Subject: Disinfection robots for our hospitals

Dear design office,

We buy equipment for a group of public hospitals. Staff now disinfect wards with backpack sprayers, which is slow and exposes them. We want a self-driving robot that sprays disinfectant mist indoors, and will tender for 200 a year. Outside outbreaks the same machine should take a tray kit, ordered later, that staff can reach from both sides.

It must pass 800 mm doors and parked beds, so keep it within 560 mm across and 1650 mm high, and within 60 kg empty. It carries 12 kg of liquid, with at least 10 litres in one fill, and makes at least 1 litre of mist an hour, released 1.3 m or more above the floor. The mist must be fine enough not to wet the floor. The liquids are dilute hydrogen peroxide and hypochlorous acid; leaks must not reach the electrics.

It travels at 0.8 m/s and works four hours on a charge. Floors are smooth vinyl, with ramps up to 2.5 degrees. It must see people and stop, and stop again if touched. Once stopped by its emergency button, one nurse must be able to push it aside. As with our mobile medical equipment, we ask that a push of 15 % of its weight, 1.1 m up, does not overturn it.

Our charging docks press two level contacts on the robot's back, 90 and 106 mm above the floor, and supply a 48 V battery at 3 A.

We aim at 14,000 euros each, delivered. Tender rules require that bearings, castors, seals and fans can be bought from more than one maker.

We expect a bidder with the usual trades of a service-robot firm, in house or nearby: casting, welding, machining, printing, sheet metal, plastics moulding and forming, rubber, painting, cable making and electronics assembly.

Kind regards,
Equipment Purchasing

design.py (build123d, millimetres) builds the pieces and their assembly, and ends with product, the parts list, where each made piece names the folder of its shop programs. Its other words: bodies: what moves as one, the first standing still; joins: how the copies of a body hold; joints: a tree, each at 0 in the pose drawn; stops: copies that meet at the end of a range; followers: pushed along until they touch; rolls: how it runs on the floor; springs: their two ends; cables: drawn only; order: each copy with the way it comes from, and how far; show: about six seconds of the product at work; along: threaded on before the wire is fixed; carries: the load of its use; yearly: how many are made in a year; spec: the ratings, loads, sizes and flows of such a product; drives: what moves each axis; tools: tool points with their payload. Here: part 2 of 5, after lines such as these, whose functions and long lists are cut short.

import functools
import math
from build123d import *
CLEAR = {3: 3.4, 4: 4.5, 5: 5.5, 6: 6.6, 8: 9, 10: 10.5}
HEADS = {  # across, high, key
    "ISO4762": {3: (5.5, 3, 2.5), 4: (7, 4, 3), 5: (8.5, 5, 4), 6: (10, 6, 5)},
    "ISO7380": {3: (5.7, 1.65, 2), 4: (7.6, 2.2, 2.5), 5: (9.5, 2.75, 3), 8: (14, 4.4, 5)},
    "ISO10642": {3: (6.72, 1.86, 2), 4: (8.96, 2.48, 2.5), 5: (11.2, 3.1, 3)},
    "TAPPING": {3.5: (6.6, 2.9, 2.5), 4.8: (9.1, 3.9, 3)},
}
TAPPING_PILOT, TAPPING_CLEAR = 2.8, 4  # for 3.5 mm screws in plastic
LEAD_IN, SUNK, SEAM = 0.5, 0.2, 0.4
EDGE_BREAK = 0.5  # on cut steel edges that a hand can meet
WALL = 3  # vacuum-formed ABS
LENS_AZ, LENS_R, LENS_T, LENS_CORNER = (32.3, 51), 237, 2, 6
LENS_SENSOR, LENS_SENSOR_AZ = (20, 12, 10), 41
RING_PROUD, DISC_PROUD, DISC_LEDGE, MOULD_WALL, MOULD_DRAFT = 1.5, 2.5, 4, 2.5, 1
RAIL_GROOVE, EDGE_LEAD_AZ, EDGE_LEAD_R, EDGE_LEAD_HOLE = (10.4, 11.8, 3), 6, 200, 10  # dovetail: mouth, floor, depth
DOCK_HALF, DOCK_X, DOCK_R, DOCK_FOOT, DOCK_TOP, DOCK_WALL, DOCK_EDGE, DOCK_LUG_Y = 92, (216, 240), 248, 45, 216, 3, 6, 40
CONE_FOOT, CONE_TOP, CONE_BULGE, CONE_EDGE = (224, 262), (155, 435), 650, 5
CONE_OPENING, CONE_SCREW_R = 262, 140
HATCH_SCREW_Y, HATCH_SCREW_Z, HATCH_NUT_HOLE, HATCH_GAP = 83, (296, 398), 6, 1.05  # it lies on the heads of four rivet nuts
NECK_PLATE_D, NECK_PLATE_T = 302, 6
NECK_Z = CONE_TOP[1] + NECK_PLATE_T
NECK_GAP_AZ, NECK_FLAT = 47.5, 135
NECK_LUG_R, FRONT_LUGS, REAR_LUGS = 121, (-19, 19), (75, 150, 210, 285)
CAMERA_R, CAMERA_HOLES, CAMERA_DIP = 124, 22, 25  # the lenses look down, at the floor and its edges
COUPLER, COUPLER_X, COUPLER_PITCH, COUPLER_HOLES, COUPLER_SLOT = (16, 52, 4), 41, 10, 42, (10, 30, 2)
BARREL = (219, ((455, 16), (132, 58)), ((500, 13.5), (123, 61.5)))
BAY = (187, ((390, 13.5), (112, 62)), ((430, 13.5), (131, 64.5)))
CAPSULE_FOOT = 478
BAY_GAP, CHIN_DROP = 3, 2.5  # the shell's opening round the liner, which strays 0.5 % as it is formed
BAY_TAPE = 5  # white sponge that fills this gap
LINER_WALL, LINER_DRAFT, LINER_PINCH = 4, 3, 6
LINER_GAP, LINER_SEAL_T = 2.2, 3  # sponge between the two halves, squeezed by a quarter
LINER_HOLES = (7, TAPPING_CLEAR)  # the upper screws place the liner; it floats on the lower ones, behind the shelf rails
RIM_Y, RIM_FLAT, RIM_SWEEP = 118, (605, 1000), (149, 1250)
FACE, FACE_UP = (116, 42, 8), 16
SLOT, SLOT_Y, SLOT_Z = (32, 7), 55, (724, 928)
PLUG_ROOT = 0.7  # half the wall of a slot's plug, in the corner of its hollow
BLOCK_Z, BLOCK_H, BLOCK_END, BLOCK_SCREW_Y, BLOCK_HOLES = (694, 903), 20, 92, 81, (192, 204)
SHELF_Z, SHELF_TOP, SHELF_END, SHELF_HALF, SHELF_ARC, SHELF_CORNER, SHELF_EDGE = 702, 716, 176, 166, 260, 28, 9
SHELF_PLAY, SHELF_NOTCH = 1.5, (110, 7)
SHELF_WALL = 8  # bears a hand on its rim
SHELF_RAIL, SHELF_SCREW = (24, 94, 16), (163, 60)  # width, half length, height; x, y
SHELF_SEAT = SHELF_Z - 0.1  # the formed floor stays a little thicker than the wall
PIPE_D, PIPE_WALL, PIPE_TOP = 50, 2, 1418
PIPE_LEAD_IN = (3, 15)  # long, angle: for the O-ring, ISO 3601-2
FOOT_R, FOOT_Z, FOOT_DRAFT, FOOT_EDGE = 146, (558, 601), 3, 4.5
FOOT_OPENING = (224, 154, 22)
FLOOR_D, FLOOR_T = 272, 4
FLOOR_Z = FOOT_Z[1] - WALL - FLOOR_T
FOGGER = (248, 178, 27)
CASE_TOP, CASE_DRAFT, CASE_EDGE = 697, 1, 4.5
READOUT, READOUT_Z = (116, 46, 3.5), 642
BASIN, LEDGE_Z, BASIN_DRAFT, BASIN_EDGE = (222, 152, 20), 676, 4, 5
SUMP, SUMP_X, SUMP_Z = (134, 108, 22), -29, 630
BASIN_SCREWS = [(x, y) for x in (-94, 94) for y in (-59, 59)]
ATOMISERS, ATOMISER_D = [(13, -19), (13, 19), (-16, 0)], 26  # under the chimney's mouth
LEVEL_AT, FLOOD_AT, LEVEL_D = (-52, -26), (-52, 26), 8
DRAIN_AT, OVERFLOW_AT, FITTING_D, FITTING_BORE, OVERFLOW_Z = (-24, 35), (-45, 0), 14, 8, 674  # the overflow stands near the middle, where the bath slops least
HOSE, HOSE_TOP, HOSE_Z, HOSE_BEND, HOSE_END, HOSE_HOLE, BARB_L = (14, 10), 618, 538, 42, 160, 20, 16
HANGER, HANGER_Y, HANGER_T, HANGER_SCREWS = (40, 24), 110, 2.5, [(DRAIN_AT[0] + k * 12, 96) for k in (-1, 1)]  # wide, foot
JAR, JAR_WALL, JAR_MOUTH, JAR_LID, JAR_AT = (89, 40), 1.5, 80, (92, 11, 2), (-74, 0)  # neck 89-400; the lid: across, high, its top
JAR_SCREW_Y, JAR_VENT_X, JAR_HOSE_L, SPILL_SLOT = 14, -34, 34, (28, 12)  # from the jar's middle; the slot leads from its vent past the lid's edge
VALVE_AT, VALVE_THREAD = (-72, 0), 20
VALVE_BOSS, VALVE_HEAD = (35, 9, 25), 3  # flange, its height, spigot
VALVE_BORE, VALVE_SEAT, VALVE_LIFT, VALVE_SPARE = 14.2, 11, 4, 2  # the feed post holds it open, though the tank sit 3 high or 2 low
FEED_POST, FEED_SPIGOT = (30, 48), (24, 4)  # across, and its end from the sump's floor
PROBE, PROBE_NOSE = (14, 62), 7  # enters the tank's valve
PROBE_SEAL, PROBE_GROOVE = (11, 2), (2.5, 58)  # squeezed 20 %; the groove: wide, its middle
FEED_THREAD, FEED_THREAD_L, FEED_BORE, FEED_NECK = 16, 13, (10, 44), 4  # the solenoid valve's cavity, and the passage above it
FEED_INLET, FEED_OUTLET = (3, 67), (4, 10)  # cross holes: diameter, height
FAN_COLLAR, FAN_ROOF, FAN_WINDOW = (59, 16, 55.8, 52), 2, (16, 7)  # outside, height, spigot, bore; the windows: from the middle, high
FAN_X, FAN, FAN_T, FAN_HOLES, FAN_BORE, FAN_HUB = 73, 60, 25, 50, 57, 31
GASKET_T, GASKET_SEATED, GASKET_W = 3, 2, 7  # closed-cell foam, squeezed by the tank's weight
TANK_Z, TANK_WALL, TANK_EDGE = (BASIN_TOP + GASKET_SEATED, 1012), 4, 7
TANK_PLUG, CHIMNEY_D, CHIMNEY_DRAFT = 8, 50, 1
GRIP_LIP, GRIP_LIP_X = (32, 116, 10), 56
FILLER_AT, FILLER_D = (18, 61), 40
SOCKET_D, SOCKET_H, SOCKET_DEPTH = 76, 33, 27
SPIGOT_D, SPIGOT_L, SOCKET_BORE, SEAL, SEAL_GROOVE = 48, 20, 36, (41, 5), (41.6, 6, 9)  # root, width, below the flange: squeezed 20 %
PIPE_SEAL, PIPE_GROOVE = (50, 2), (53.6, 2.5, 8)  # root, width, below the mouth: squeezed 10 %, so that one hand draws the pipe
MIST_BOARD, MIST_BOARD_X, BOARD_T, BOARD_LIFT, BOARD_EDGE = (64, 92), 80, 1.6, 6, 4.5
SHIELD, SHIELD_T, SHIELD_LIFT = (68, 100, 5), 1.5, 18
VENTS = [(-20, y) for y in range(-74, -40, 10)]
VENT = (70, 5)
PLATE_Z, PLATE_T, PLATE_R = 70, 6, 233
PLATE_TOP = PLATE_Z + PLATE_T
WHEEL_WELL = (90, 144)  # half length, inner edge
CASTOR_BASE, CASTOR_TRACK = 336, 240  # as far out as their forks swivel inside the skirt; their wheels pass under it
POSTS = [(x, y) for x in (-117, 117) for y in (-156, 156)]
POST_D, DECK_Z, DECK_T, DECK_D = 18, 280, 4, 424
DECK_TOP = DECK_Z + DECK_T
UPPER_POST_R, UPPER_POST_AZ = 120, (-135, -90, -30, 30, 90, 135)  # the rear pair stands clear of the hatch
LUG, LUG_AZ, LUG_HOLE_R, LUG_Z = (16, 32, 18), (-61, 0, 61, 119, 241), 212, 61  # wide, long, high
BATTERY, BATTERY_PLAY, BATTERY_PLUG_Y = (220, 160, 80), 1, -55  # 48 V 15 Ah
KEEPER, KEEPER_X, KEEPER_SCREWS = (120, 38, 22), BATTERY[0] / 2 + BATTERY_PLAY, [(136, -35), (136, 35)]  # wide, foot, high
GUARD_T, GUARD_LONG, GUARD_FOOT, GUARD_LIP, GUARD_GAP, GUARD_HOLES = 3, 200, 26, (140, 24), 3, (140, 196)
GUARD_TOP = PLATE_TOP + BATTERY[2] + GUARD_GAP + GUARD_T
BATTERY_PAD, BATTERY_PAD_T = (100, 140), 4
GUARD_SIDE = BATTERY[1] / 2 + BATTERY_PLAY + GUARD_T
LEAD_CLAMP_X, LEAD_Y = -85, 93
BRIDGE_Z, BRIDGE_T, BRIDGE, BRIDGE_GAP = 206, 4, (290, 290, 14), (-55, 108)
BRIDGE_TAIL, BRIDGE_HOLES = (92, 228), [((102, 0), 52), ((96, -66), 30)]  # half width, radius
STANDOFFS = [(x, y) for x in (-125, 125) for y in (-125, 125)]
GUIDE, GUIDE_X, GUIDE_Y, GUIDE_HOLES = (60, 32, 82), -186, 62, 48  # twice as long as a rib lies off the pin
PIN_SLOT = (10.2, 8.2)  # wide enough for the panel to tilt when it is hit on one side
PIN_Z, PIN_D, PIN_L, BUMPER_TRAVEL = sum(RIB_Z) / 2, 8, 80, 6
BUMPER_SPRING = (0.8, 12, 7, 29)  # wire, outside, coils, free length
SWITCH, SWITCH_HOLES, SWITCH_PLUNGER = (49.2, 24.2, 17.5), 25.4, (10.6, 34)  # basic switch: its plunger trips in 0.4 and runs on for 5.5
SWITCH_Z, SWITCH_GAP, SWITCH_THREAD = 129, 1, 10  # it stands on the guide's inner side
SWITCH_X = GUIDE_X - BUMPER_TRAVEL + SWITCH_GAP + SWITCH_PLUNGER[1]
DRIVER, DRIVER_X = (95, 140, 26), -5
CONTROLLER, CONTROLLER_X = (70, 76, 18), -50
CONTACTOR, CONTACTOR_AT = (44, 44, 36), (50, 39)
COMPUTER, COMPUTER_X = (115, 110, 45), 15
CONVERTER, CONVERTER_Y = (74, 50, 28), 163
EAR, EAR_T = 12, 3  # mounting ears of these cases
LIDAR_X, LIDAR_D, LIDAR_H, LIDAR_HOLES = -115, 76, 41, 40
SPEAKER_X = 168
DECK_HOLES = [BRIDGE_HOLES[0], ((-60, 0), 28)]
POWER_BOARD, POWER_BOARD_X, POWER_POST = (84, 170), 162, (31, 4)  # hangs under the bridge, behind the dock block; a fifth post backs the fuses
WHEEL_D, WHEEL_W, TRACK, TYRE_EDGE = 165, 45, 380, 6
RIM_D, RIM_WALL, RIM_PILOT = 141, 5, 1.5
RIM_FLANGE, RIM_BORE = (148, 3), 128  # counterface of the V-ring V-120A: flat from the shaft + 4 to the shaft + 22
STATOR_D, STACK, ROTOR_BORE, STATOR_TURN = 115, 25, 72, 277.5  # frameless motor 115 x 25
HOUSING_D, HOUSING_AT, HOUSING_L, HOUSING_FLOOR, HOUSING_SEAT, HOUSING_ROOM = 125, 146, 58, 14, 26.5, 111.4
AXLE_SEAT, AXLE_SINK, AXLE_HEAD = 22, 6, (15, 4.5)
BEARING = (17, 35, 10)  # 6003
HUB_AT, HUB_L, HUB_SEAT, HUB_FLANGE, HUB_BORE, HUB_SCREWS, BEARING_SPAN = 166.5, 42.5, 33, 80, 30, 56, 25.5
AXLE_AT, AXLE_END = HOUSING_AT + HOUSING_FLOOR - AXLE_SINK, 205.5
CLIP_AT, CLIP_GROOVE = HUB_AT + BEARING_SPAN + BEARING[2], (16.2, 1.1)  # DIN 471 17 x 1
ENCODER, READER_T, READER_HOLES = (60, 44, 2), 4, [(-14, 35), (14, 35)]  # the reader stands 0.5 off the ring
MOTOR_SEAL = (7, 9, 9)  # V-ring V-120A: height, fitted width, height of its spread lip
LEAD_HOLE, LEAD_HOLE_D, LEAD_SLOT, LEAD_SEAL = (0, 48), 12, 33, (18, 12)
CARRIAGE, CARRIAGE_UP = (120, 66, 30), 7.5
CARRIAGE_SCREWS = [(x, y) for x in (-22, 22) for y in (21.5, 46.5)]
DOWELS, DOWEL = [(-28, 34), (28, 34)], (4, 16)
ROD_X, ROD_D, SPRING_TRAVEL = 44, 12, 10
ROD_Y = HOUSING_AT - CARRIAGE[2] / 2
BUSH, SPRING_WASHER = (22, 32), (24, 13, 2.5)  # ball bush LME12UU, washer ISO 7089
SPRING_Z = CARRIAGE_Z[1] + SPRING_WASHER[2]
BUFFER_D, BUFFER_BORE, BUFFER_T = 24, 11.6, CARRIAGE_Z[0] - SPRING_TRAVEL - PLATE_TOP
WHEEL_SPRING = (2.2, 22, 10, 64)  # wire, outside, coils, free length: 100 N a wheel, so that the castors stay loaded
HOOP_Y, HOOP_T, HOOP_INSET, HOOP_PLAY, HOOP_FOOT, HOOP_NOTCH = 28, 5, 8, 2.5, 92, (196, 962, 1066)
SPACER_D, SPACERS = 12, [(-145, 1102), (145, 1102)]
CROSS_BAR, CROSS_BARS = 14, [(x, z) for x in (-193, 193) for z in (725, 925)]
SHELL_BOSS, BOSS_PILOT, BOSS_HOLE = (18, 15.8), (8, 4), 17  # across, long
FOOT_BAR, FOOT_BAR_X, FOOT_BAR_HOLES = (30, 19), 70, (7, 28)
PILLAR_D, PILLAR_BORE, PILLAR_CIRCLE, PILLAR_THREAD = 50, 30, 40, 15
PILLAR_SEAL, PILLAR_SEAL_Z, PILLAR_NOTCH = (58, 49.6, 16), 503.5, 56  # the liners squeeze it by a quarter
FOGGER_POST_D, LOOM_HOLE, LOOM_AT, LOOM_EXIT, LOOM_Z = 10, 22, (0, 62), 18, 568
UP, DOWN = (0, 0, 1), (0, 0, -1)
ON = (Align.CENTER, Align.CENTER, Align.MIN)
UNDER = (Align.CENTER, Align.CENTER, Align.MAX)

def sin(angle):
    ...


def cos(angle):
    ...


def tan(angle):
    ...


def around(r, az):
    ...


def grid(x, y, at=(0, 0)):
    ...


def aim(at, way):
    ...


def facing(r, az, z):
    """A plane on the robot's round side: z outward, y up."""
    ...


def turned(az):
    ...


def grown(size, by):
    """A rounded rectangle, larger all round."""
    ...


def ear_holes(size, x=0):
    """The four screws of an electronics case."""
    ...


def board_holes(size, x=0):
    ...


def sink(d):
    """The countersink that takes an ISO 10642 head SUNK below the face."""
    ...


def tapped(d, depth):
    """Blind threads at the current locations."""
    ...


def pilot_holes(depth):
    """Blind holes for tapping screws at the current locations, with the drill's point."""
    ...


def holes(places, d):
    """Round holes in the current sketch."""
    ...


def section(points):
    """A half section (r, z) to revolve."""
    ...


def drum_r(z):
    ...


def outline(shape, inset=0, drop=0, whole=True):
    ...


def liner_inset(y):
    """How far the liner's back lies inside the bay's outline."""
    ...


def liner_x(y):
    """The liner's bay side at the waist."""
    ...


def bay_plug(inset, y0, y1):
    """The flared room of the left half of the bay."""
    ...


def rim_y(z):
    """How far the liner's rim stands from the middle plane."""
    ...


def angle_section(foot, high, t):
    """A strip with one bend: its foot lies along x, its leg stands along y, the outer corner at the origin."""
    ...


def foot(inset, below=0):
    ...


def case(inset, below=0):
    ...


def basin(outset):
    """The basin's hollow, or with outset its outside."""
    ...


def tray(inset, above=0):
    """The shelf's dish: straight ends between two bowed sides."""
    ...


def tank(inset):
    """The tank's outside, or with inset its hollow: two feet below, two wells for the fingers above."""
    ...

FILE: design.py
def make_liner():
    """The left half of the bay's wall; its rim stands a little proud of the shells."""
    low, high = RIM_FLAT[0] - 120, RIM_FLAT[1] + 150
    edge = lambda z: (-rim_y(z), z)
    with BuildPart() as liner:
        add(bay_plug(0, LINER_GAP / 2, 180))
        add(bay_plug(LINER_WALL, -1, 181), mode=Mode.SUBTRACT)
        with BuildSketch(Plane.YZ):
            with BuildLine():
                ThreePointArc(edge(low), edge(low + 60), edge(RIM_FLAT[0]))
                Line(edge(RIM_FLAT[0]), edge(RIM_FLAT[1]))
                ThreePointArc(edge(RIM_FLAT[1]), edge(high - 60), edge(high))
                Polyline(edge(high), (-200, high), (-200, low), edge(low))
            make_face()
        extrude(amount=200, both=True, mode=Mode.SUBTRACT)
        with BuildSketch(Plane.YZ):
            with Locations(*[(-SLOT_Y, z) for z in SLOT_Z]):
                SlotOverall(*SLOT)
        extrude(amount=200, both=True, mode=Mode.SUBTRACT)
        for z, d in zip(BLOCK_Z, LINER_HOLES):
            with Locations(*[liner_screw(side, -1, z) for side in (-1, 1)]):
                Hole(d / 2, 2 * LINER_WALL)
        with Locations((0, 0, 1100)):
            Cylinder(PIPE_D / 2 + 0.5, 100, align=ON, mode=Mode.SUBTRACT)
        with BuildSketch(Plane.XY.offset(CAPSULE_FOOT)):
            Circle(PILLAR_NOTCH / 2)
        extrude(amount=60, mode=Mode.SUBTRACT)
    return liner.part


def make_bay_seal():
    """Sponge tape round the liner's back, which the shells' edges squeeze by a third; drawn unsqueezed, in the middle of the gap."""
    over = (BAY_TAPE - BAY_GAP) / 2
    with BuildPart() as seal:
        with BuildSketch(Plane.XZ):
            add(outline(BARREL, SUNK, whole=False))
            add(outline(BARREL, WALL + 1, whole=False), mode=Mode.SUBTRACT)
        revolve(axis=Axis.Z, revolution_arc=-180)
        add(bay_plug(over - BAY_TAPE, 1, 180), mode=Mode.INTERSECT)
        add(bay_plug(over, -1, 181), mode=Mode.SUBTRACT)
    return seal.part


def liner_seal_plan():
    back = liner_inset(LINER_GAP / 2)
    with BuildSketch() as plan:
        add(outline(BAY, back))
        add(outline(BAY, back + LINER_WALL), mode=Mode.SUBTRACT)
        split(bisect_by=Plane.YZ.offset(-PILLAR_NOTCH / 2), keep=Keep.BOTTOM)
    return plan.sketch


def make_liner_seal():
    """Shuts the seam of the liners from the pillar to the pipe, so that spills run off over the bay's rim."""
    return plate(liner_seal_plan(), LINER_SEAL_T)


def on_liner(end, side, y, z, proud=0):
    """A plane on the bay's front (end -1) or rear wall, left (side -1) or right: z into the bay, y up."""
    way = Vector(-end * cos(LINER_DRAFT), side * sin(LINER_DRAFT), 0)
    return Plane((end * liner_x(y), side * y, z), x_dir=Vector(UP).cross(way), z_dir=way).offset(proud)


def liner_screw(end, side, z, proud=0):
    return on_liner(end, side, BLOCK_SCREW_Y, z, proud).location


def make_slot_plug():
    with BuildPart() as plug:
        with BuildSketch():
            SlotOverall(SLOT[0] + 2, SLOT[1] + 2)
        extrude(amount=1)
        with BuildSketch():
            SlotOverall(SLOT[0] - 0.3, SLOT[1] - 0.2)
        extrude(amount=-LINER_WALL, taper=MOULD_DRAFT)
        with BuildSketch():
            SlotOverall(SLOT[0] - 3, SLOT[1] - 3)
        extrude(amount=-LINER_WALL, taper=-MOULD_DRAFT, mode=Mode.SUBTRACT)
        roof = next(face for face in plug.faces().filter_by(Axis.Z).group_by(Axis.Z)[1] if not face.inner_wires())
        fillet(roof.edges(), PLUG_ROOT)
    return plug.part


def shell_block_plan():
    near = HOOP_Y + HOOP_T
    back = lambda y: (-liner_x(y) - LINER_WALL, -y)
    with BuildSketch() as plan:
        Polygon(back(near), (-230, -near), (-230, -BLOCK_END), back(BLOCK_END), align=None)
        Circle(BARREL[0] - WALL, mode=Mode.INTERSECT)
    return plan.sketch


def block_pilot():
    return liner_screw(-1, -1, 0, -LINER_WALL * cos(LINER_DRAFT))


def make_shell_block():
    """On the hoop: the shell is drawn against it, and the liner is screwed to it."""
    near = HOOP_Y + HOOP_T
    with BuildPart() as block:
        extrude(shell_block_plan(), amount=BLOCK_H / 2, both=True)
        with Locations(*[aim((-x, -near, 0), (0, 1, 0)) for x in BLOCK_HOLES]):
            pilot_holes(14)
        with Locations(block_pilot()):
            Hole(TAPPING_PILOT / 2, 20)
    return block.part


def shelf_rail_plan():
    wide, half, _ = SHELF_RAIL
    back = [(-liner_x(abs(y)), y) for y in (half, 0, -half)]
    with BuildSketch() as plan:
        Polygon(*back, *[(x + wide / cos(LINER_DRAFT), y) for x, y in back[::-1]], align=None)
        fillet(plan.vertices().sort_by(Axis.X)[-1], 50)
    return plan.sketch


def make_shelf_rail():
    """Carries one end of the shelf."""
    wide, _, high = SHELF_RAIL
    with BuildPart() as rail:
        with BuildSketch(Plane.XY.offset(SHELF_SEAT)):
            add(shelf_rail_plan())
        extrude(amount=-high)
        with Locations(*[liner_screw(-1, side, BLOCK_Z[0], wide) for side in (-1, 1)]):
            Hole(TAPPING_CLEAR / 2, wide + 1)
        with Locations(*[(-SHELF_SCREW[0], side * SHELF_SCREW[1], SHELF_SEAT) for side in (-1, 1)]):
            pilot_holes(13)
    return rail.part


def shelf_opening():
    with BuildSketch() as sketch:
        RectangleRounded(*grown(FOGGER, SHELF_PLAY))
        RectangleRounded(SHELF_NOTCH[0], FOGGER[1] + 2 * (SHELF_PLAY + SHELF_NOTCH[1]), 5.5)
    return sketch.sketch


def make_shelf():
    with BuildPart() as shelf:
        add(tray(0))
        add(tray(SHELF_WALL, 1), mode=Mode.SUBTRACT)
        with BuildSketch(Plane.XY.offset(SHELF_Z)):
            add(shelf_opening())
            with GridLocations(2 * SHELF_SCREW[0], 2 * SHELF_SCREW[1], 2, 2):
                Circle(TAPPING_CLEAR / 2)
        extrude(amount=SHELF_WALL + 1, mode=Mode.SUBTRACT)
    return shelf.part


def make_pane(size):
    with BuildPart() as pane:
        with BuildSketch():
            RectangleRounded(*size)
        extrude(amount=WALL)
    return pane.part


def make_face_window():
    return make_pane(FACE)


def make_readout_window():
    return make_pane(READOUT)


# ================================================================ Fogger


def make_foot_cover():
    with BuildPart() as cover:
        add(foot(0))
        add(foot(WALL, 1), mode=Mode.SUBTRACT)
        with BuildSketch(Plane.XY.offset(FOOT_Z[1])):
            RectangleRounded(*FOOT_OPENING)
        extrude(amount=-WALL - 1, mode=Mode.SUBTRACT)
    return cover.part


def readout_plane(inset=0):
    y = FOGGER[1] / 2 + (CASE_TOP - READOUT_Z) * tan(CASE_DRAFT)
    return Plane((0, -y, READOUT_Z), x_dir=(1, 0, 0), z_dir=(0, -cos(CASE_DRAFT), sin(CASE_DRAFT))).offset(-inset)


def make_fogger_case():
    with BuildPart() as housing:
        add(case(0))
        add(case(WALL, 1), mode=Mode.SUBTRACT)
        with BuildSketch(Plane.XY.offset(CASE_TOP)):
            RectangleRounded(*grown(BASIN, WALL + 0.5))
        extrude(amount=-WALL - 1, mode=Mode.SUBTRACT)
        with BuildSketch(Plane.XZ.offset(FOGGER[1] / 2)):
            with Locations((0, READOUT_Z)):
                RectangleRounded(*grown(READOUT, 0.2))
        extrude(amount=2 * WALL, both=True, mode=Mode.SUBTRACT)
    return housing.part


def basin_holes():
    """(place, diameter) in the ledge, then in the sump's floor."""
    ledge = [(at, CLEAR[4]) for at in BASIN_SCREWS] + [(at, 5.3) for at in grid(FAN_HOLES, FAN_HOLES, (FAN_X, 0))] + [((FAN_X, 0), FAN_BORE - 1)]
    return ledge, [(at, ATOMISER_D + 0.5) for at in ATOMISERS] + [(at, FITTING_D + 0.5) for at in (DRAIN_AT, OVERFLOW_AT)] + [(at, LEVEL_D + 0.5) for at in (LEVEL_AT, FLOOD_AT)] + [(VALVE_AT, FEED_SPIGOT[0])]


def make_basin():
    """Holds the shallow bath over the piezo discs."""
    with BuildPart() as tray_:
        with BuildSketch(Plane.XY.offset(CASE_TOP)):
            RectangleRounded(*grown(FOGGER, -1))
        extrude(amount=WALL)
        add(basin(WALL))
        add(basin(0), mode=Mode.SUBTRACT)
        for z, places in zip((LEDGE_Z, SUMP_Z), basin_holes()):
            for at, d in places:
                with Locations((*at, z)):
                    Hole(d / 2, WALL + 1)
    return tray_.part


VALVE_Z = TANK_Z[0] - TANK_PLUG - VALVE_BOSS[1]
PROBE_TIP = VALVE_Z + VALVE_SEAT + VALVE_LIFT - SUMP_Z


def feed_post_outside():
    (body, shoulder), (spigot, below), (probe, top), nose = FEED_POST, FEED_SPIGOT, PROBE, PROBE_NOSE / 2
    root = [(spigot / 2 - 0.1, -below), (spigot / 2 - 0.1, 0), (body / 2, 0), (body / 2, shoulder)]
    return root + [(probe / 2, shoulder), (probe / 2, top - 1.5), (probe / 2 - 1.5, top), (nose, top), (nose, PROBE_TIP - LEAD_IN), (nose - LEAD_IN, PROBE_TIP)]


def make_feed_post():
    """Spin-welded into the sump's floor, z = 0. The tank plugs on to it, and its liquid reaches the bath only through the solenoid valve in its foot."""
    root, (low, high) = PROBE_SEAL[0] / 2, (PROBE_GROOVE[1] + k * PROBE_GROOVE[0] / 2 for k in (-1, 1))
    with BuildPart() as post:
        revolve(section([(0, -FEED_SPIGOT[1]), *feed_post_outside(), (0, PROBE_TIP)]), Axis.Z)
        revolve(section([(root, low), (PROBE[0], low), (PROBE[0], high), (root, high)]), Axis.Z, mode=Mode.SUBTRACT)
        Hole(FEED_NECK / 2)
        Cylinder(FEED_BORE[0] / 2, FEED_BORE[1], align=ON, mode=Mode.SUBTRACT)
        with Locations(aim((0, 0, -FEED_SPIGOT[1]), DOWN)):
            tapped(FEED_THREAD, FEED_THREAD_L)
        for d, z in (FEED_INLET, FEED_OUTLET):
            with Locations(aim((0, 0, z), (0, 1, 0))):
                Hole(d / 2)
    return post.part


HANGER_DROP = FLOOR_Z - HOSE_Z + HOSE[0]


def make_hose_hanger():
    """Under the floor plate, z = 0: it holds the drain's hose over the bay's far rim."""
    with BuildPart() as hanger:
        corner = Plane((DRAIN_AT[0], HANGER_Y, 0), x_dir=(0, -1, 0), z_dir=(1, 0, 0))
        extrude(corner * angle_section(HANGER[1], HANGER_DROP, HANGER_T), amount=HANGER[0] / 2, both=True)
        with Locations(*HANGER_SCREWS):
            Hole(CLEAR[4] / 2)
        with Locations(aim((DRAIN_AT[0], HANGER_Y, HOSE_Z - FLOOR_Z), (0, 1, 0))):
            Hole(HOSE[0] / 2 + 0.25)
    return hanger.part


def shield_plan():
    with BuildSketch() as plan:
        RectangleRounded(*SHIELD)
        holes(board_holes(MIST_BOARD), CLEAR[3])
    return plan.sketch


def make_board_shield():
    """A roof over the mist board."""
    return plate(shield_plan(), SHIELD_T)


def make_gasket():
    with BuildPart() as gasket:
        with BuildSketch():
            RectangleRounded(*grown(BASIN, 1 + GASKET_W))
            RectangleRounded(*grown(BASIN, 1), mode=Mode.SUBTRACT)
        extrude(amount=GASKET_T)
    return gasket.part


def make_tank():
    with BuildPart() as vessel:
        add(tank(0))
        add(tank(TANK_WALL), mode=Mode.SUBTRACT)
        with Locations((*FILLER_AT, TANK_Z[1])):
            Hole(FILLER_D / 2, TANK_WALL + 1)
        with Locations((*VALVE_AT, TANK_Z[0] - TANK_PLUG)):
            Hole(VALVE_BOSS[2] / 2, TANK_WALL + 1)
    return vessel.part


def make_grip_lip():
    """Welded over the inner half of a well: the fingers hook under it."""
    with BuildPart() as lip:
        with BuildSketch():
            RectangleRounded(*GRIP_LIP)
        extrude(amount=TANK_WALL)
    return lip.part


def make_valve_boss():
    """Spin-welded into the tank's floor, which lies on z = 0."""
    flange, high, spigot = VALVE_BOSS
    with BuildPart() as boss:
        Cylinder(flange / 2, high, align=UNDER)
        Cylinder(spigot / 2 - 0.1, TANK_WALL, align=ON)
        Hole(VALVE_THREAD / 2)
    return boss.part


def make_fan_collar():
    """Spin-welded into the basin's ledge: a hood that lets the fan's air out sideways, above the overflow."""
    outside, high, spigot, bore = FAN_COLLAR
    with BuildPart() as collar:
        Cylinder(outside / 2, high, align=ON)
        Cylinder(spigot / 2, WALL - 0.5, align=UNDER)
        with Locations((0, 0, high - FAN_ROOF)):
            Cylinder(bore / 2, high + WALL, align=UNDER, mode=Mode.SUBTRACT)
            with GridLocations(0, 2 * FAN_WINDOW[0] + outside, 1, 2):
                Box(outside, outside, FAN_WINDOW[1], align=UNDER, mode=Mode.SUBTRACT)
    return collar.part


def make_pipe_socket():
    """Joins the chimney to the 50 mm pipe; z = 0 is the tank's top."""
    root, wide, below = SEAL_GROOVE
    with BuildPart() as socket:
        revolve(section(socket_outside() + socket_inside()[::-1]), Axis.Z)
        revolve(section([(root / 2, -below), (root / 2, -below - wide), (SPIGOT_D, -below - wide), (SPIGOT_D, -below)]), Axis.Z, mode=Mode.SUBTRACT)
        with Locations((0, 0, SOCKET_H - PIPE_GROOVE[2])):
            Cylinder(PIPE_GROOVE[0] / 2, PIPE_GROOVE[1], align=UNDER, mode=Mode.SUBTRACT)
    return socket.part


def socket_outside():
    return [(SPIGOT_D / 2 - 1, -SPIGOT_L), (SPIGOT_D / 2, 1 - SPIGOT_L), (SPIGOT_D / 2, 0), (SOCKET_D / 2, 0), (SOCKET_D / 2, SOCKET_H - 6), (SOCKET_D / 2 - 6, SOCKET_H)]


def socket_inside():
    seat = PIPE_D / 2 + 0.25
    return [(SOCKET_BORE / 2, -SPIGOT_L), (SOCKET_BORE / 2, SOCKET_H - SOCKET_DEPTH), (seat, SOCKET_H - SOCKET_DEPTH), (seat, SOCKET_H - 1), (seat + 1, SOCKET_H)]


PIPE_FOOT = TANK_Z[1] + SOCKET_H - SOCKET_DEPTH


def make_tube(outside, inside, length):
    with BuildPart() as tube:
        Cylinder(outside / 2, length, align=ON)
        Hole(inside / 2)
    return tube.part


def make_pipe():
    """Both ends are alike, so that either enters the socket's O-ring."""
    (long, angle), r, top = PIPE_LEAD_IN, PIPE_D / 2, PIPE_TOP - PIPE_FOOT
    tip = r - long * tan(angle)
    with BuildPart() as pipe:
        revolve(section([(r - PIPE_WALL, 0), (tip, 0), (r, long), (r, top - long), (tip, top), (r - PIPE_WALL, top)]), Axis.Z)
    return pipe.part


# ================================================================ Chassis and frame, all hidden by the covers


def plate(sketch, thickness, threads=(), edge=0):
    """A laser-cut plate with its tapped holes; edge: a chamfer round its outline, on both faces."""
    with BuildPart() as part:
        with BuildSketch():
            add(sketch)
            for d, places in threads:
                holes(places, d)
        extrude(amount=thickness)
        if edge:
            chamfer([rim for face in part.faces().filter_by(Axis.Z) for rim in face.outer_wire().edges()], edge)
    return part.part


RODS = grid(2 * ROD_X, 2 * ROD_Y)
CASTORS = grid(CASTOR_BASE, CASTOR_TRACK)
GUARD_SCREWS = grid(*GUARD_HOLES)
GUIDE_SCREWS = grid(GUIDE_HOLES, 2 * GUIDE_Y, (GUIDE_X + GUIDE[0] / 2, 0))
LUG_FACE = drum_r(PLATE_Z) - WALL - 0.15
LUGS = [Pos(*around(LUG_FACE, az), PLATE_Z) * turned(180 + az) for az in LUG_AZ] + [Pos(DOCK_X[1] - DOCK_WALL, k * DOCK_LUG_Y, z) for z in (PLATE_Z, BRIDGE_Z) for k in (-1, 1)]
LUG_SCREWS = [tuple((lug * Pos(LUG_HOLE_R - LUG_FACE, 0)).position)[:2] for lug in LUGS]
PLATE_LUGS, BRIDGE_LUGS = LUG_SCREWS[:-2], LUG_SCREWS[-2:]
CONTACTOR_EARS = [(0, k * (CONTACTOR[1] + EAR) / 2) for k in (-1, 1)]
CONTACTOR_SCREWS = [(CONTACTOR_AT[0] + x, CONTACTOR_AT[1] + y) for x, y in CONTACTOR_EARS]
PILLAR_SCREWS = [around(PILLAR_CIRCLE / 2, az) for az in range(45, 360, 90)]
COUPLER_SCREWS = grid(2 * COUPLER_X, COUPLER_HOLES)
POWER_HOLES = [(POWER_BOARD_X + x, -y) for x, y in [*board_holes(POWER_BOARD), POWER_POST]]
MIST_HOLES = board_holes(MIST_BOARD, MIST_BOARD_X)
JAR_SCREWS = [(JAR_AT[0], side * JAR_SCREW_Y) for side in (-1, 1)]
EDGE_LEAD_AT = around(EDGE_LEAD_R, EDGE_LEAD_AZ)
UPPER_POSTS = [around(UPPER_POST_R, az) for az in UPPER_POST_AZ]
CONVERTER_SCREWS = [(x, side * CONVERTER_Y) for side in (-1, 1) for x in (-(CONVERTER[0] + EAR) / 2, (CONVERTER[0] + EAR) / 2)]
LIDAR_SCREWS = grid(LIDAR_HOLES, LIDAR_HOLES, (LIDAR_X, 0))
CAMERA_AZ = (0, -NECK_GAP_AZ, NECK_GAP_AZ)
CAMERA_LEADS = [around(CAMERA_R - 3, az) for az in CAMERA_AZ]
CAMERA_SCREWS = [tuple(facing(CAMERA_R, az, 0).from_local_coords((k * CAMERA_HOLES / 2, 0, -2)))[:2] for az in CAMERA_AZ for k in (-1, 1)]
CONE_SCREWS = [around(CONE_SCREW_R, az) for az in range(0, 360, 60)]
NECK_SCREWS = [around(NECK_LUG_R, az) for az in FRONT_LUGS + REAR_LUGS]
BAR_SCREWS = grid(2 * (FOOT_BAR_X + FOOT_BAR_HOLES[0]), FOOT_BAR_HOLES[1])
HOOP_SCREWS = [(end * (FOOT_BAR_X - FOOT_BAR_HOLES[0]), NECK_Z + FOOT_BAR[1] / 2) for end in (-1, 1)]

BOTTOM_THREADS = [(5, GUARD_SCREWS + KEEPER_SCREWS)]
GUARD_THREADS = [(3, ear_holes(CONTROLLER, CONTROLLER_X)), (4, CONTACTOR_SCREWS)]
BRIDGE_THREADS = [(4, ear_holes(DRIVER, DRIVER_X)), (3, POWER_HOLES)]
DECK_THREADS = [(4, ear_holes(COMPUTER, COMPUTER_X) + CONVERTER_SCREWS)]
NECK_THREADS = [(3, COUPLER_SCREWS), (4, CONE_SCREWS + NECK_SCREWS), (6, BAR_SCREWS)]
FLOOR_THREADS = [(3, MIST_HOLES), (4, HANGER_SCREWS)]


def bottom_plan():
    with BuildSketch() as plan:
        Circle(PLATE_R)
        for side in (-1, 1):
            with Locations((0, side * (WHEEL_WELL[1] + 60))):
                RectangleRounded(2 * WHEEL_WELL[0], 120, 6, mode=Mode.SUBTRACT)
        fillet([v for v in plan.vertices() if math.hypot(v.X, v.Y) > PLATE_R - 1 and abs(v.Y) > WHEEL_WELL[1]], 4)
        holes([EDGE_LEAD_AT], EDGE_LEAD_HOLE)
        holes(POSTS + RODS, CLEAR[6])
        holes(CASTORS, CLEAR[10])
    return plan.sketch


def make_bottom_plate():
    with BuildPart() as part:
        add(plate(bottom_plan(), PLATE_T, BOTTOM_THREADS, EDGE_BREAK))
        with Locations(*[aim((*at, 0), DOWN) for at in GUIDE_SCREWS], *[Pos(*at, PLATE_T) for at in PLATE_LUGS]):
            CounterSinkHole(CLEAR[5] / 2, sink(5) / 2, counter_sink_angle=90)
    return part.part


def make_battery_keeper():
    """Holds the battery under its guard; with it off, the battery slides out backward."""
    wide, foot, high = KEEPER
    with BuildPart() as keeper:
        extrude(Plane.XZ * Pos(KEEPER_X, 0) * angle_section(foot, high, GUARD_T), amount=wide / 2, both=True)
        with Locations(*KEEPER_SCREWS):
            Hole(CLEAR[5] / 2)
    return keeper.part


def bridge_plan():
    tail, reach = BRIDGE_TAIL
    with BuildSketch() as plan:
        RectangleRounded(*BRIDGE)
        Rectangle(reach, 2 * tail, align=(Align.MIN, Align.CENTER))
        Circle(reach, mode=Mode.INTERSECT)
        fillet([v for v in plan.vertices() if abs(abs(v.Y) - tail) < 0.01], 8)
        with Locations((BRIDGE_GAP[0], 0)):
            RectangleRounded(200, 2 * BRIDGE_GAP[1], 12, align=(Align.MAX, Align.CENTER), mode=Mode.SUBTRACT)
        fillet([v for v in plan.vertices().group_by(Axis.X)[0] if abs(v.Y) < BRIDGE_GAP[1] + 1], 5)
        holes(RODS, CLEAR[6])
        holes(STANDOFFS, CLEAR[4])
        for at, d in BRIDGE_HOLES:
            holes([at], d)
    return plan.sketch


def make_bridge():
    """Ties the four guide rods, takes the springs, carries the servo driver and roofs the power board."""
    with BuildPart() as part:
        add(plate(bridge_plan(), BRIDGE_T, BRIDGE_THREADS))
        with Locations(*[(*at, BRIDGE_T) for at in BRIDGE_LUGS]):
            CounterSinkHole(CLEAR[5] / 2, sink(5) / 2, counter_sink_angle=90)
    return part.part


def deck_plan():
    with BuildSketch() as plan:
        Circle(DECK_D / 2)
        holes(POSTS + UPPER_POSTS, CLEAR[6])
        holes(LIDAR_SCREWS, CLEAR[3])
        for at, d in DECK_HOLES:
            holes([at], d)
        with Locations((SPEAKER_X, 0)):
            Circle(4, mode=Mode.SUBTRACT)
            with PolarLocations(15, 6):
                Circle(4, mode=Mode.SUBTRACT)
    return plan.sketch


def make_deck():
    return plate(deck_plan(), DECK_T, DECK_THREADS)


def neck_plan():
    with BuildSketch() as plan:
        Circle(NECK_PLATE_D / 2)
        holes([(0, 0)], LOOM_HOLE)
        holes(PILLAR_SCREWS, CLEAR[5])
        with GridLocations(2 * COUPLER_X, 0, 2, 1):
            RectangleRounded(*COUPLER_SLOT, mode=Mode.SUBTRACT)
        holes(UPPER_POSTS, CLEAR[6])
        holes(CAMERA_LEADS, 8)
    return plan.sketch


def make_neck_plate():
    with BuildPart() as part:
        add(plate(neck_plan(), NECK_PLATE_T, NECK_THREADS, EDGE_BREAK))
        with Locations(*CAMERA_SCREWS):
            Hole(CLEAR[3] / 2)
    return part.part


def floor_plan():
    with BuildSketch() as plan:
        Circle(FLOOR_D / 2)
        holes([LOOM_AT], LOOM_HOLE)
        holes(PILLAR_SCREWS, CLEAR[5])
        holes(BASIN_SCREWS + JAR_SCREWS, CLEAR[4])
        holes([DRAIN_AT, OVERFLOW_AT], HOSE_HOLE)
        with Locations(*VENTS):
            SlotOverall(*VENT, mode=Mode.SUBTRACT)
        with Locations((JAR_AT[0] + JAR_VENT_X + SPILL_SLOT[1] / 2, 0)):
            SlotOverall(*SPILL_SLOT, align=(Align.MAX, Align.CENTER), mode=Mode.SUBTRACT)
    return plan.sketch


def make_floor_plate():
    """Carries the fogger and lets its air in."""
    return plate(floor_plan(), FLOOR_T, FLOOR_THREADS)

def hoop_plan():
    notch_x, notch_low, notch_high = HOOP_NOTCH
    with BuildSketch() as plan:
        add(outline(BARREL, HOOP_INSET))
        with Locations((0, NECK_Z)):
            Rectangle(2 * HOOP_FOOT, 50, align=(Align.CENTER, Align.MIN))
        Polygon((5 - notch_x, notch_high), (-notch_x - 20, notch_high), (-notch_x - 20, notch_low - 12), (-notch_x, notch_low + 8), align=None, mode=Mode.SUBTRACT)  # room for the face's modules
        add(outline(BAY, liner_inset(HOOP_Y + HOOP_T) - HOOP_PLAY), mode=Mode.SUBTRACT)
        holes(SPACERS + CROSS_BARS, CLEAR[5])
        holes(HOOP_SCREWS, CLEAR[6])
        holes([(end * x, z) for end in (-1, 1) for x in BLOCK_HOLES for z in BLOCK_Z], TAPPING_CLEAR)
    return plan.sketch


def make_hoop():
    """Two of these run round the bay inside the capsule's wall."""
    return plate(hoop_plan(), HOOP_T)


def make_battery_guard():
    """A hat over the battery, with a lip at its front end."""
    t, high = GUARD_T, GUARD_TOP - PLATE_TOP
    y, x = BATTERY[1] / 2 + BATTERY_PLAY + t / 2, BATTERY[0] / 2 + BATTERY_PLAY + t / 2
    top, foot_y = high - t / 2, y + GUARD_FOOT
    with BuildPart() as guard:
        with BuildSketch(Plane.YZ):
            with BuildLine():
                FilletPolyline((-foot_y, t / 2), (-y, t / 2), (-y, top), (y, top), (y, t / 2), (foot_y, t / 2), radius=1.5 * t)
            trace(line_width=t)
        extrude(amount=GUARD_LONG / 2, both=True)
        with BuildSketch(Plane.XZ):
            with BuildLine():
                FilletPolyline((-x, high - GUARD_LIP[1]), (-x, top), (0, top), radius=1.5 * t)
            trace(line_width=t)
        extrude(amount=GUARD_LIP[0] / 2, both=True)
        with GridLocations(*GUARD_HOLES, 2, 2):
            Hole(CLEAR[5] / 2)
        for d, places in GUARD_THREADS:
            with Locations(*places):
                Hole(d / 2)
    return guard.part


def make_battery_pad():
    """Foam, which the guard squeezes by a quarter."""
    with BuildPart() as pad:
        with BuildSketch():
            RectangleRounded(*BATTERY_PAD, 8)
        extrude(amount=BATTERY_PAD_T)
    return pad.part


def thread_length(d):
    return 2.5 * d


def make_standoff(d, length, thread):
    """Round bar, tapped at both ends."""
    with BuildPart() as bar:
        Cylinder(d / 2, length, align=ON)
        chamfer(bar.edges().filter_by(GeomType.CIRCLE), LEAD_IN)
        with Locations(aim((0, 0, 0), DOWN), (0, 0, length)):
            tapped(thread, thread_length(thread))
    return bar.part


STANDOFF_SIZES = {  # diameter, length, thread
    "post": (POST_D, DECK_Z - PLATE_TOP, 6),
    "upper_post": (POST_D, CONE_TOP[1] - DECK_TOP, 6),
    "guide_rod": (ROD_D, BRIDGE_Z - PLATE_TOP, 6),
    "hoop_spacer": (SPACER_D, 2 * HOOP_Y, 5),
    "fogger_post": (FOGGER_POST_D, LEDGE_Z - WALL - FLOOR_Z - FLOOR_T, 4),
}


def make_post():
    return make_standoff(*STANDOFF_SIZES["post"])


def make_upper_post():
    return make_standoff(*STANDOFF_SIZES["upper_post"])


def make_hoop_spacer():
    return make_standoff(*STANDOFF_SIZES["hoop_spacer"])


def make_fogger_post():
    return make_standoff(*STANDOFF_SIZES["fogger_post"])


PILLAR_L = FLOOR_Z - NECK_Z


def make_pillar():
    """Carries the fogger. Its leads rise inside and leave by the side, so that liquid that runs down them should drip off at their bend outside."""
    with BuildPart() as pillar:
        Cylinder(PILLAR_D / 2, PILLAR_L, align=ON)
        Hole(PILLAR_BORE / 2)
        chamfer(pillar.edges().filter_by(GeomType.CIRCLE).group_by(SortBy.RADIUS)[-1], LEAD_IN)
        with Locations(aim((0, PILLAR_D / 2, LOOM_Z - NECK_Z), (0, 1, 0))):
            Hole(LOOM_EXIT / 2, PILLAR_D / 2)
        with Locations(*[aim((*at, z), way) for z, way in ((0, DOWN), (PILLAR_L, UP)) for at in PILLAR_SCREWS]):
            tapped(5, PILLAR_THREAD)
    return pillar.part


def make_cross_bar():
    """Between the hoops; z points away from the shell, whose boss seats on z = 0."""
    seat, deep = BOSS_PILOT[0] / 2 + 0.1, BOSS_PILOT[1] + 0.5
    with BuildPart() as bar:
        Box(CROSS_BAR, 2 * HOOP_Y, CROSS_BAR, align=ON)
        Hole(TAPPING_CLEAR / 2)
        revolve(section([(0, 0), (seat, 0), (seat, deep), (0, deep + seat / tan(59))]), Axis.Z, mode=Mode.SUBTRACT)
        with Locations(*[aim((0, side * HOOP_Y, CROSS_BAR / 2), (0, side, 0)) for side in (-1, 1)]):
            tapped(5, thread_length(5))
    return bar.part


def make_foot_bar():
    with BuildPart() as bar:
        Box(FOOT_BAR[0], 2 * HOOP_Y, FOOT_BAR[1], align=ON)
        with Locations(*[(FOOT_BAR_HOLES[0], k * FOOT_BAR_HOLES[1] / 2) for k in (-1, 1)]):
            Hole(CLEAR[6] / 2)
        with Locations(*[aim((-FOOT_BAR_HOLES[0], side * HOOP_Y, FOOT_BAR[1] / 2), (0, side, 0)) for side in (-1, 1)]):
            tapped(6, thread_length(6))
    return bar.part


def make_lug():
    """Hangs under a plate and takes a screw of the skirt or the dock block; x points outward from its face."""
    with BuildPart() as lug:
        Box(LUG[1], LUG[0], LUG[2], align=(Align.MAX, Align.CENTER, Align.MAX))
        with Locations((LUG_HOLE_R - LUG_FACE, 0)):
            Hole(5 / 2)
        with Locations(aim((0, 0, LUG_Z - PLATE_Z), (1, 0, 0))):
            tapped(4, 12)
    return lug.part


def switch_screws(side):
    """In a side of the guide, which is tapped on both and so serves left and right."""
    return [aim((SWITCH_X - GUIDE_X, side * GUIDE[1] / 2, SWITCH_Z - PLATE_TOP + k * SWITCH_HOLES / 2), (0, side, 0)) for k in (-1, 1)]


def pin_slot():
    with BuildSketch(Plane.YZ) as slot:
        with Locations((0, PIN_Z - PLATE_TOP)):
            SlotOverall(*PIN_SLOT)
    return slot.sketch


def make_bumper_guide():
    with BuildPart() as guide:
        Box(*GUIDE, align=(Align.MIN, Align.CENTER, Align.MIN))
        extrude(pin_slot(), amount=GUIDE[0], mode=Mode.SUBTRACT)
        with Locations(*[aim(((GUIDE[0] + k * GUIDE_HOLES) / 2, 0, 0), DOWN) for k in (-1, 1)]):
            tapped(5, 14)
        with Locations(*switch_screws(-1), *switch_screws(1)):
            tapped(4, SWITCH_THREAD)
    return guide.part


def make_bumper_spring():
    wire, outside, *_ = BUMPER_SPRING
    return make_tube(outside, outside - 2 * wire, PIN_L - GUIDE[0])


def make_board(size, *posts):
    with BuildPart() as board:
        with BuildSketch():
            RectangleRounded(*size, 3)
            holes([*board_holes(size), *posts], 3.2)
        extrude(amount=BOARD_T)
    return board.part


def make_power_board():
    return make_board(POWER_BOARD, POWER_POST)


def make_mist_board():
    return make_board(MIST_BOARD)


# ================================================================ Wheel drive: z points outward along the axle, y up


def barrel_of(d, length):
    return [(d / 2 - LEAD_IN, 0), (d / 2, LEAD_IN), (d / 2, length - LEAD_IN), (d / 2 - LEAD_IN, length)]


def housing_inside():
    seat, room, pilot, sunk = STATOR_D / 2 + 0.025, HOUSING_ROOM / 2, AXLE_SEAT / 2, HOUSING_FLOOR - AXLE_SINK
    return [(CLEAR[8] / 2, sunk), (pilot, sunk), (pilot, HOUSING_FLOOR - LEAD_IN), (pilot + LEAD_IN, HOUSING_FLOOR), (room, HOUSING_FLOOR), (room, HOUSING_SEAT), (seat, HOUSING_SEAT), (seat, HOUSING_L - 1), (seat + 1, HOUSING_L)]


def make_stator_housing():
    with BuildPart() as housing:
        revolve(section(barrel_of(HOUSING_D, HOUSING_L) + housing_inside()[::-1] + [(CLEAR[8] / 2, 0)]), Axis.Z)
        Cylinder(AXLE_HEAD[0] / 2, AXLE_HEAD[1], align=ON, mode=Mode.SUBTRACT)
        with BuildSketch():
            for places, d in ((CARRIAGE_SCREWS, 5), (READER_HOLES, 3), (DOWELS, DOWEL[0])):
                with Locations(*places):
                    Circle(d / 2)
            with Locations(LEAD_HOLE):
                SlotOverall(LEAD_SLOT, LEAD_HOLE_D)
        extrude(amount=HOUSING_FLOOR, mode=Mode.SUBTRACT)
    return housing.part


def axle_outside():
    seat, r, shoulder, end = AXLE_SEAT / 2 - 0.015, BEARING[0] / 2, HUB_AT - AXLE_AT, AXLE_END - AXLE_AT
    return [(seat - LEAD_IN, 0), (seat, LEAD_IN), (seat, shoulder), (r, shoulder), (r, end - 1), (r - 1, end)]


def make_axle():
    root, z, wide = CLIP_GROOVE[0] / 2, CLIP_AT - AXLE_AT, CLIP_GROOVE[1]
    with BuildPart() as axle:
        revolve(section([(0, 0), *axle_outside(), (0, AXLE_END - AXLE_AT)]), Axis.Z)
        revolve(section([(root, z), (AXLE_SEAT, z), (AXLE_SEAT, z + wide), (root, z + wide)]), Axis.Z, mode=Mode.SUBTRACT)
        with Locations(aim((0, 0, 0), DOWN)):
            tapped(8, 16)
    return axle.part


def hub_outside():
    """A spigot centres the encoder's ring."""
    spigot, seat, flange = ENCODER[1] / 2 - 0.015, ROTOR_BORE / 2 - 0.015, HUB_FLANGE / 2 - 0.02
    return [(spigot - 0.3, -ENCODER[2]), (spigot, 0.3 - ENCODER[2]), (spigot, 0), (seat - 1, 0), (seat, 1), (seat, HUB_SEAT), (flange, HUB_SEAT), (flange, HUB_L - LEAD_IN), (flange - LEAD_IN, HUB_L)]


def hub_inside():
    seat, bore = BEARING[1] / 2 - 0.01, HUB_BORE / 2  # seats N7
    return [(seat + LEAD_IN, -ENCODER[2]), (seat, LEAD_IN - ENCODER[2]), (seat, BEARING[2]), (bore, BEARING[2]), (bore, BEARING_SPAN), (seat, BEARING_SPAN), (seat, HUB_L - LEAD_IN), (seat + LEAD_IN, HUB_L)]


def make_rotor_hub():
    with BuildPart() as hub:
        revolve(section(hub_outside() + hub_inside()[::-1]), Axis.Z)
        with Locations((0, 0, HUB_L)):
            with PolarLocations(HUB_SCREWS / 2, 6):
                tapped(5, 12)
    return hub.part


def rim_outside():
    flange, face = RIM_FLANGE[0] / 2, -RIM_FLANGE[1]
    return [(flange - LEAD_IN, face), (flange, face + LEAD_IN), (flange, 0), (RIM_D / 2, 0), *barrel_of(RIM_D, WHEEL_W)[2:]]


def rim_inside():
    bore, floor, pilot, face = RIM_BORE / 2, WHEEL_W - RIM_WALL, HUB_FLANGE / 2, -RIM_FLANGE[1]
    return [(bore + LEAD_IN, face), (bore, face + LEAD_IN), (bore, floor), (pilot + 0.3, floor), (pilot, floor + 0.3), (pilot, floor + RIM_PILOT), (0, floor + RIM_PILOT), (0, WHEEL_W)]


def make_rim():
    """A closed cup: it is the motor's outer cover. Its flange backs the tyre, and the seal runs on it."""
    with BuildPart() as rim:
        revolve(section(rim_outside() + rim_inside()[::-1]), Axis.Z)
        with PolarLocations(HUB_SCREWS / 2, 6):
            Hole(CLEAR[5] / 2)
    return rim.part


def make_tyre():
    with BuildPart() as tyre:
        Cylinder(WHEEL_D / 2, WHEEL_W, align=ON)
        fillet(tyre.edges().filter_by(GeomType.CIRCLE), TYRE_EDGE)
        Hole(RIM_D / 2 + 0.05)
    return tyre.part


def make_carriage():
    """Rolls on two rods; z = 0 is the face that the motor is screwed to."""
    seat = BUSH[0] / 2 + 0.01
    with BuildPart() as block:
        with Locations((0, CARRIAGE_UP)):
            Box(*CARRIAGE, align=(Align.CENTER, Align.MIN, Align.MAX))
        with Locations(*CARRIAGE_SCREWS):
            Hole(CLEAR[5] / 2)
        with Locations(*DOWELS):
            Hole(DOWEL[0] / 2 + 0.01)
        with Locations(LEAD_HOLE):
            Hole(LEAD_SEAL[0] / 2)
        for y, way in ((CARRIAGE_UP, -1), (CARRIAGE_UP + CARRIAGE[1], 1)):
            with Locations(*[aim((k * ROD_X, y, -CARRIAGE[2] / 2), (0, way, 0)) for k in (-1, 1)]):
                CounterSinkHole(seat, BUSH[0] / 2 + 0.3, CARRIAGE[1], 90)
    return block.part


def make_guide_rod():
    """Hardened and ground shaft, h6."""
    return make_standoff(*STANDOFF_SIZES["guide_rod"])


def make_buffer():
    return make_tube(BUFFER_D, BUFFER_BORE, BUFFER_T)


def make_wheel_spring():
    wire, outside, *_ = WHEEL_SPRING
    return make_tube(outside, outside - 2 * wire, BRIDGE_Z - SPRING_Z)


# ================================================================ Bought parts, to their catalogue sizes


def make_screw(name):
    kind, size = name.split()
    d, length = (float(v) for v in size.lstrip("M").split("x"))
    across, high, key = HEADS[kind][d]
    r, head = d / 2, across / 2
    tip = [(0, -length), (0.35, -length), (r, 0.8 * d - length)] if kind == "TAPPING" else [(0, -length), (0.8 * r, -length), (r, 0.12 * d - length)]
    top = 0 if kind == "ISO10642" else high
    crown = {"ISO10642": [(r, -high), (head, 0)], "ISO4762": [(r, 0), (head, 0), (head, 0.9 * high), (0.9 * head, high)]}.get(kind, [(r, 0), (head, 0), (head, 0.2 * high), (0.8 * head, 0.65 * high), (0.45 * head, high)])
    with BuildPart() as screw:
        revolve(section(tip + crown + [(0, top)]), Axis.Z)
        with BuildSketch(Plane.XY.offset(top)):
            RegularPolygon(key / 2, 6, major_radius=False)
        extrude(amount=-0.55 * high, mode=Mode.SUBTRACT)
    return screw.part


def make_nut(across, d, high):
    with BuildPart() as nut:
        with BuildSketch():
            RegularPolygon(across / 2, 6, major_radius=False)
            Circle(d / 2, mode=Mode.SUBTRACT)
        extrude(amount=high)
    return nut.part


def make_round(*steps, bore=0):
    """A turned part from its steps (diameter, from, to)."""
    with BuildPart() as part:
        for d, low, high in steps:
            with Locations((0, 0, low)):
                Cylinder(d / 2, high - low, align=ON)
        if bore:
            Hole(bore / 2)
    return part.part


def make_dowel(d, length):
    with BuildPart() as dowel:
        Cylinder(d / 2, length, align=ON)
        chamfer(dowel.edges().filter_by(GeomType.CIRCLE), d / 10)
    return dowel.part


def make_thumb_screw():
    with BuildPart() as screw:
        add(make_round((5, -10, 0), (10, 0, 7.5), (20, 7.5, 11.5)))
        chamfer(screw.edges().group_by(Axis.Z)[0] + screw.edges().group_by(Axis.Z)[-1], 0.5)
        with Locations((0, 0, 9.5)):
            with PolarLocations(10, 57):
                Box(0.6, 0.6, 4, rotation=(0, 0, 45), mode=Mode.SUBTRACT)
    return screw.part


def make_ball_bush():
    """Its outer end lies on z = 0."""
    d, long = BUSH
    with BuildPart() as bush:
        Cylinder(d / 2, long, align=UNDER)
        chamfer(bush.edges().filter_by(GeomType.CIRCLE), 0.4)
        for z in (-4.5, 5.8 - long):
            add(make_round((d + 1, z - 1.3, z), bore=d - 1), mode=Mode.SUBTRACT)
        Hole(ROD_D / 2 + 0.02)
    return bush.part


def make_motor_seal():
    """Stretched 2 % on the housing; its lip is drawn 0.3 into the rim's face, z = 0."""
    (high, wide, lip), r = MOTOR_SEAL, HOUSING_D / 2
    bore = 0.98 * r
    with BuildPart() as ring:
        revolve(section([(bore, -wide), (r + high - 1, -wide), (r + high, -3.5), (r + 2, -3), (r + lip, -0.6), (r + lip - 0.6, 0.3), (r, -2.2), (bore, -2.2)]), Axis.Z)
    return ring.part


def make_lead_seal():
    """Grips a wheel's two leads where they leave the carriage, z = 0."""
    d, long = LEAD_SEAL
    with BuildPart() as seal:
        add(make_round((d + 4, -1.5, 0), (d + 1.5, 0, long)))
        for y, lead_d in ((MOTOR_LEAD, 7), (ENCODER_LEAD, 3.5)):
            with Locations((0, y - LEAD_HOLE[1])):
                Hole(lead_d / 2)
    return seal.part


def make_infrared_sensor():
    """Its rubber front lies on the window and parts the two eyes."""
    wide, high, deep = LENS_SENSOR
    with BuildPart() as sensor:
        Box(wide, high, deep, align=UNDER)
        with Locations((0, 0, LENS_T - LENS_R)):
            Cylinder(LENS_R - LENS_T, high, rotation=(90, 0, 0), mode=Mode.INTERSECT)
        with GridLocations(wide / 2, 0, 2, 1):
            Hole(3, 2)
    return sensor.part


def make_grommet(hole, panel):
    """Push-in type for thick panels: a flange on the panel's face, z = 0, and a tapered barb behind it."""
    r, bore, barb = hole / 2, hole / 2 - min(3, 0.15 * hole), min(1, 0.04 * hole)
    with BuildPart() as grommet:
        revolve(section([(bore, 2), (r + 2.5, 2), (r + 2.5, 0), (r, 0), (r, -panel), (r + barb, -panel), (r - barb, -panel - 2), (bore, -panel - 2)]), Axis.Z)
        fillet(grommet.edges().group_by(Axis.Z)[-1], 0.8)
    return grommet.part


def make_lead_clamp():
    """Holds a wheel's two leads, so that the suspension bends them and not their plugs."""
    with BuildPart() as clamp:
        Box(20, 20, 2, align=ON)
        with BuildSketch(Plane.YZ):
            with Locations((0, LEAD_Y - GUARD_SIDE)):
                Circle(LEAD_Y - GUARD_SIDE - 1)
                Circle(6.5, mode=Mode.SUBTRACT)
        extrude(amount=4, both=True)
    return clamp.part


def make_board_standoff(length=BOARD_LIFT):
    with BuildPart() as standoff:
        add(make_nut(5.5, 3, length))
        with Locations((0, 0, length - 5)):
            Cylinder(1.5, length + 1, align=UNDER)
    return standoff.part


def make_encoder_reader():
    with BuildPart() as reader:
        with BuildSketch():
            with Locations((0, 30.5)):
                RectangleRounded(36, 18, 2)
            with Locations((0, ENCODER_LEAD - 2)):
                Rectangle(8, 8)
            holes(READER_HOLES, 3.2)
        extrude(amount=READER_T)
    return reader.part


def make_circlip():
    inner = CLIP_GROOVE[0] / 2
    with BuildPart() as clip:
        with BuildSketch():
            with Locations((0, 0.45)):
                Circle(inner + 1.85)
            with Locations((-3.35, -inner - 1.4), (3.35, -inner - 1.4)):
                Rectangle(3.4, 4)
                Circle(0.85, mode=Mode.SUBTRACT)
            Circle(inner, mode=Mode.SUBTRACT)
            Rectangle(3.3, 20, align=(Align.CENTER, Align.MAX), mode=Mode.SUBTRACT)
        extrude(amount=1)
    return clip.part


def make_shoulder_screw(shoulder, long, head, high, thread, thread_long):
    """Its shoulder's end lies on z = 0."""
    with BuildPart() as pin:
        add(make_round((thread, -thread_long, 0), (shoulder, 0, long), (head, long, long + high)))
        with BuildSketch(Plane.XY.offset(long + high)):
            RegularPolygon(shoulder / 4, 6, major_radius=False)
        extrude(amount=-0.6 * high, mode=Mode.SUBTRACT)
    return pin.part


def make_rivet_nut():
    """As set: its head lies on z = 0, and its neck has folded to a collar behind the wall."""
    with BuildPart() as nut:
        add(make_round((9, 0, 1), (HATCH_NUT_HOLE, -8.7, 0), (8, -WALL - 1.2, -WALL), bore=4))
        add(make_round((4.7, -4.2, 1)), mode=Mode.SUBTRACT)
    return nut.part


def make_switch():
    """Its two holes lie on the x axis, its plunger points along y, and its three terminals the other way."""
    with BuildPart() as body:
        with BuildSketch():
            RectangleRounded(*SWITCH[:2], 2)
            holes([(k * SWITCH_HOLES / 2, 0) for k in (-1, 1)], 4.2)
        extrude(amount=SWITCH[2])
        with Locations(aim((SWITCH_PLUNGER[0], SWITCH[1] / 2, SWITCH[2] / 2), (0, 1, 0))):
            add(make_tube(12, 8.2, 16))
        with Locations(*[aim((k * 20, -SWITCH[1] / 2, SWITCH[2] / 2), (0, -1, 0)) for k in (-1, 0, 1)]):
            Cylinder(3.5, 3, align=ON)
    return body.part
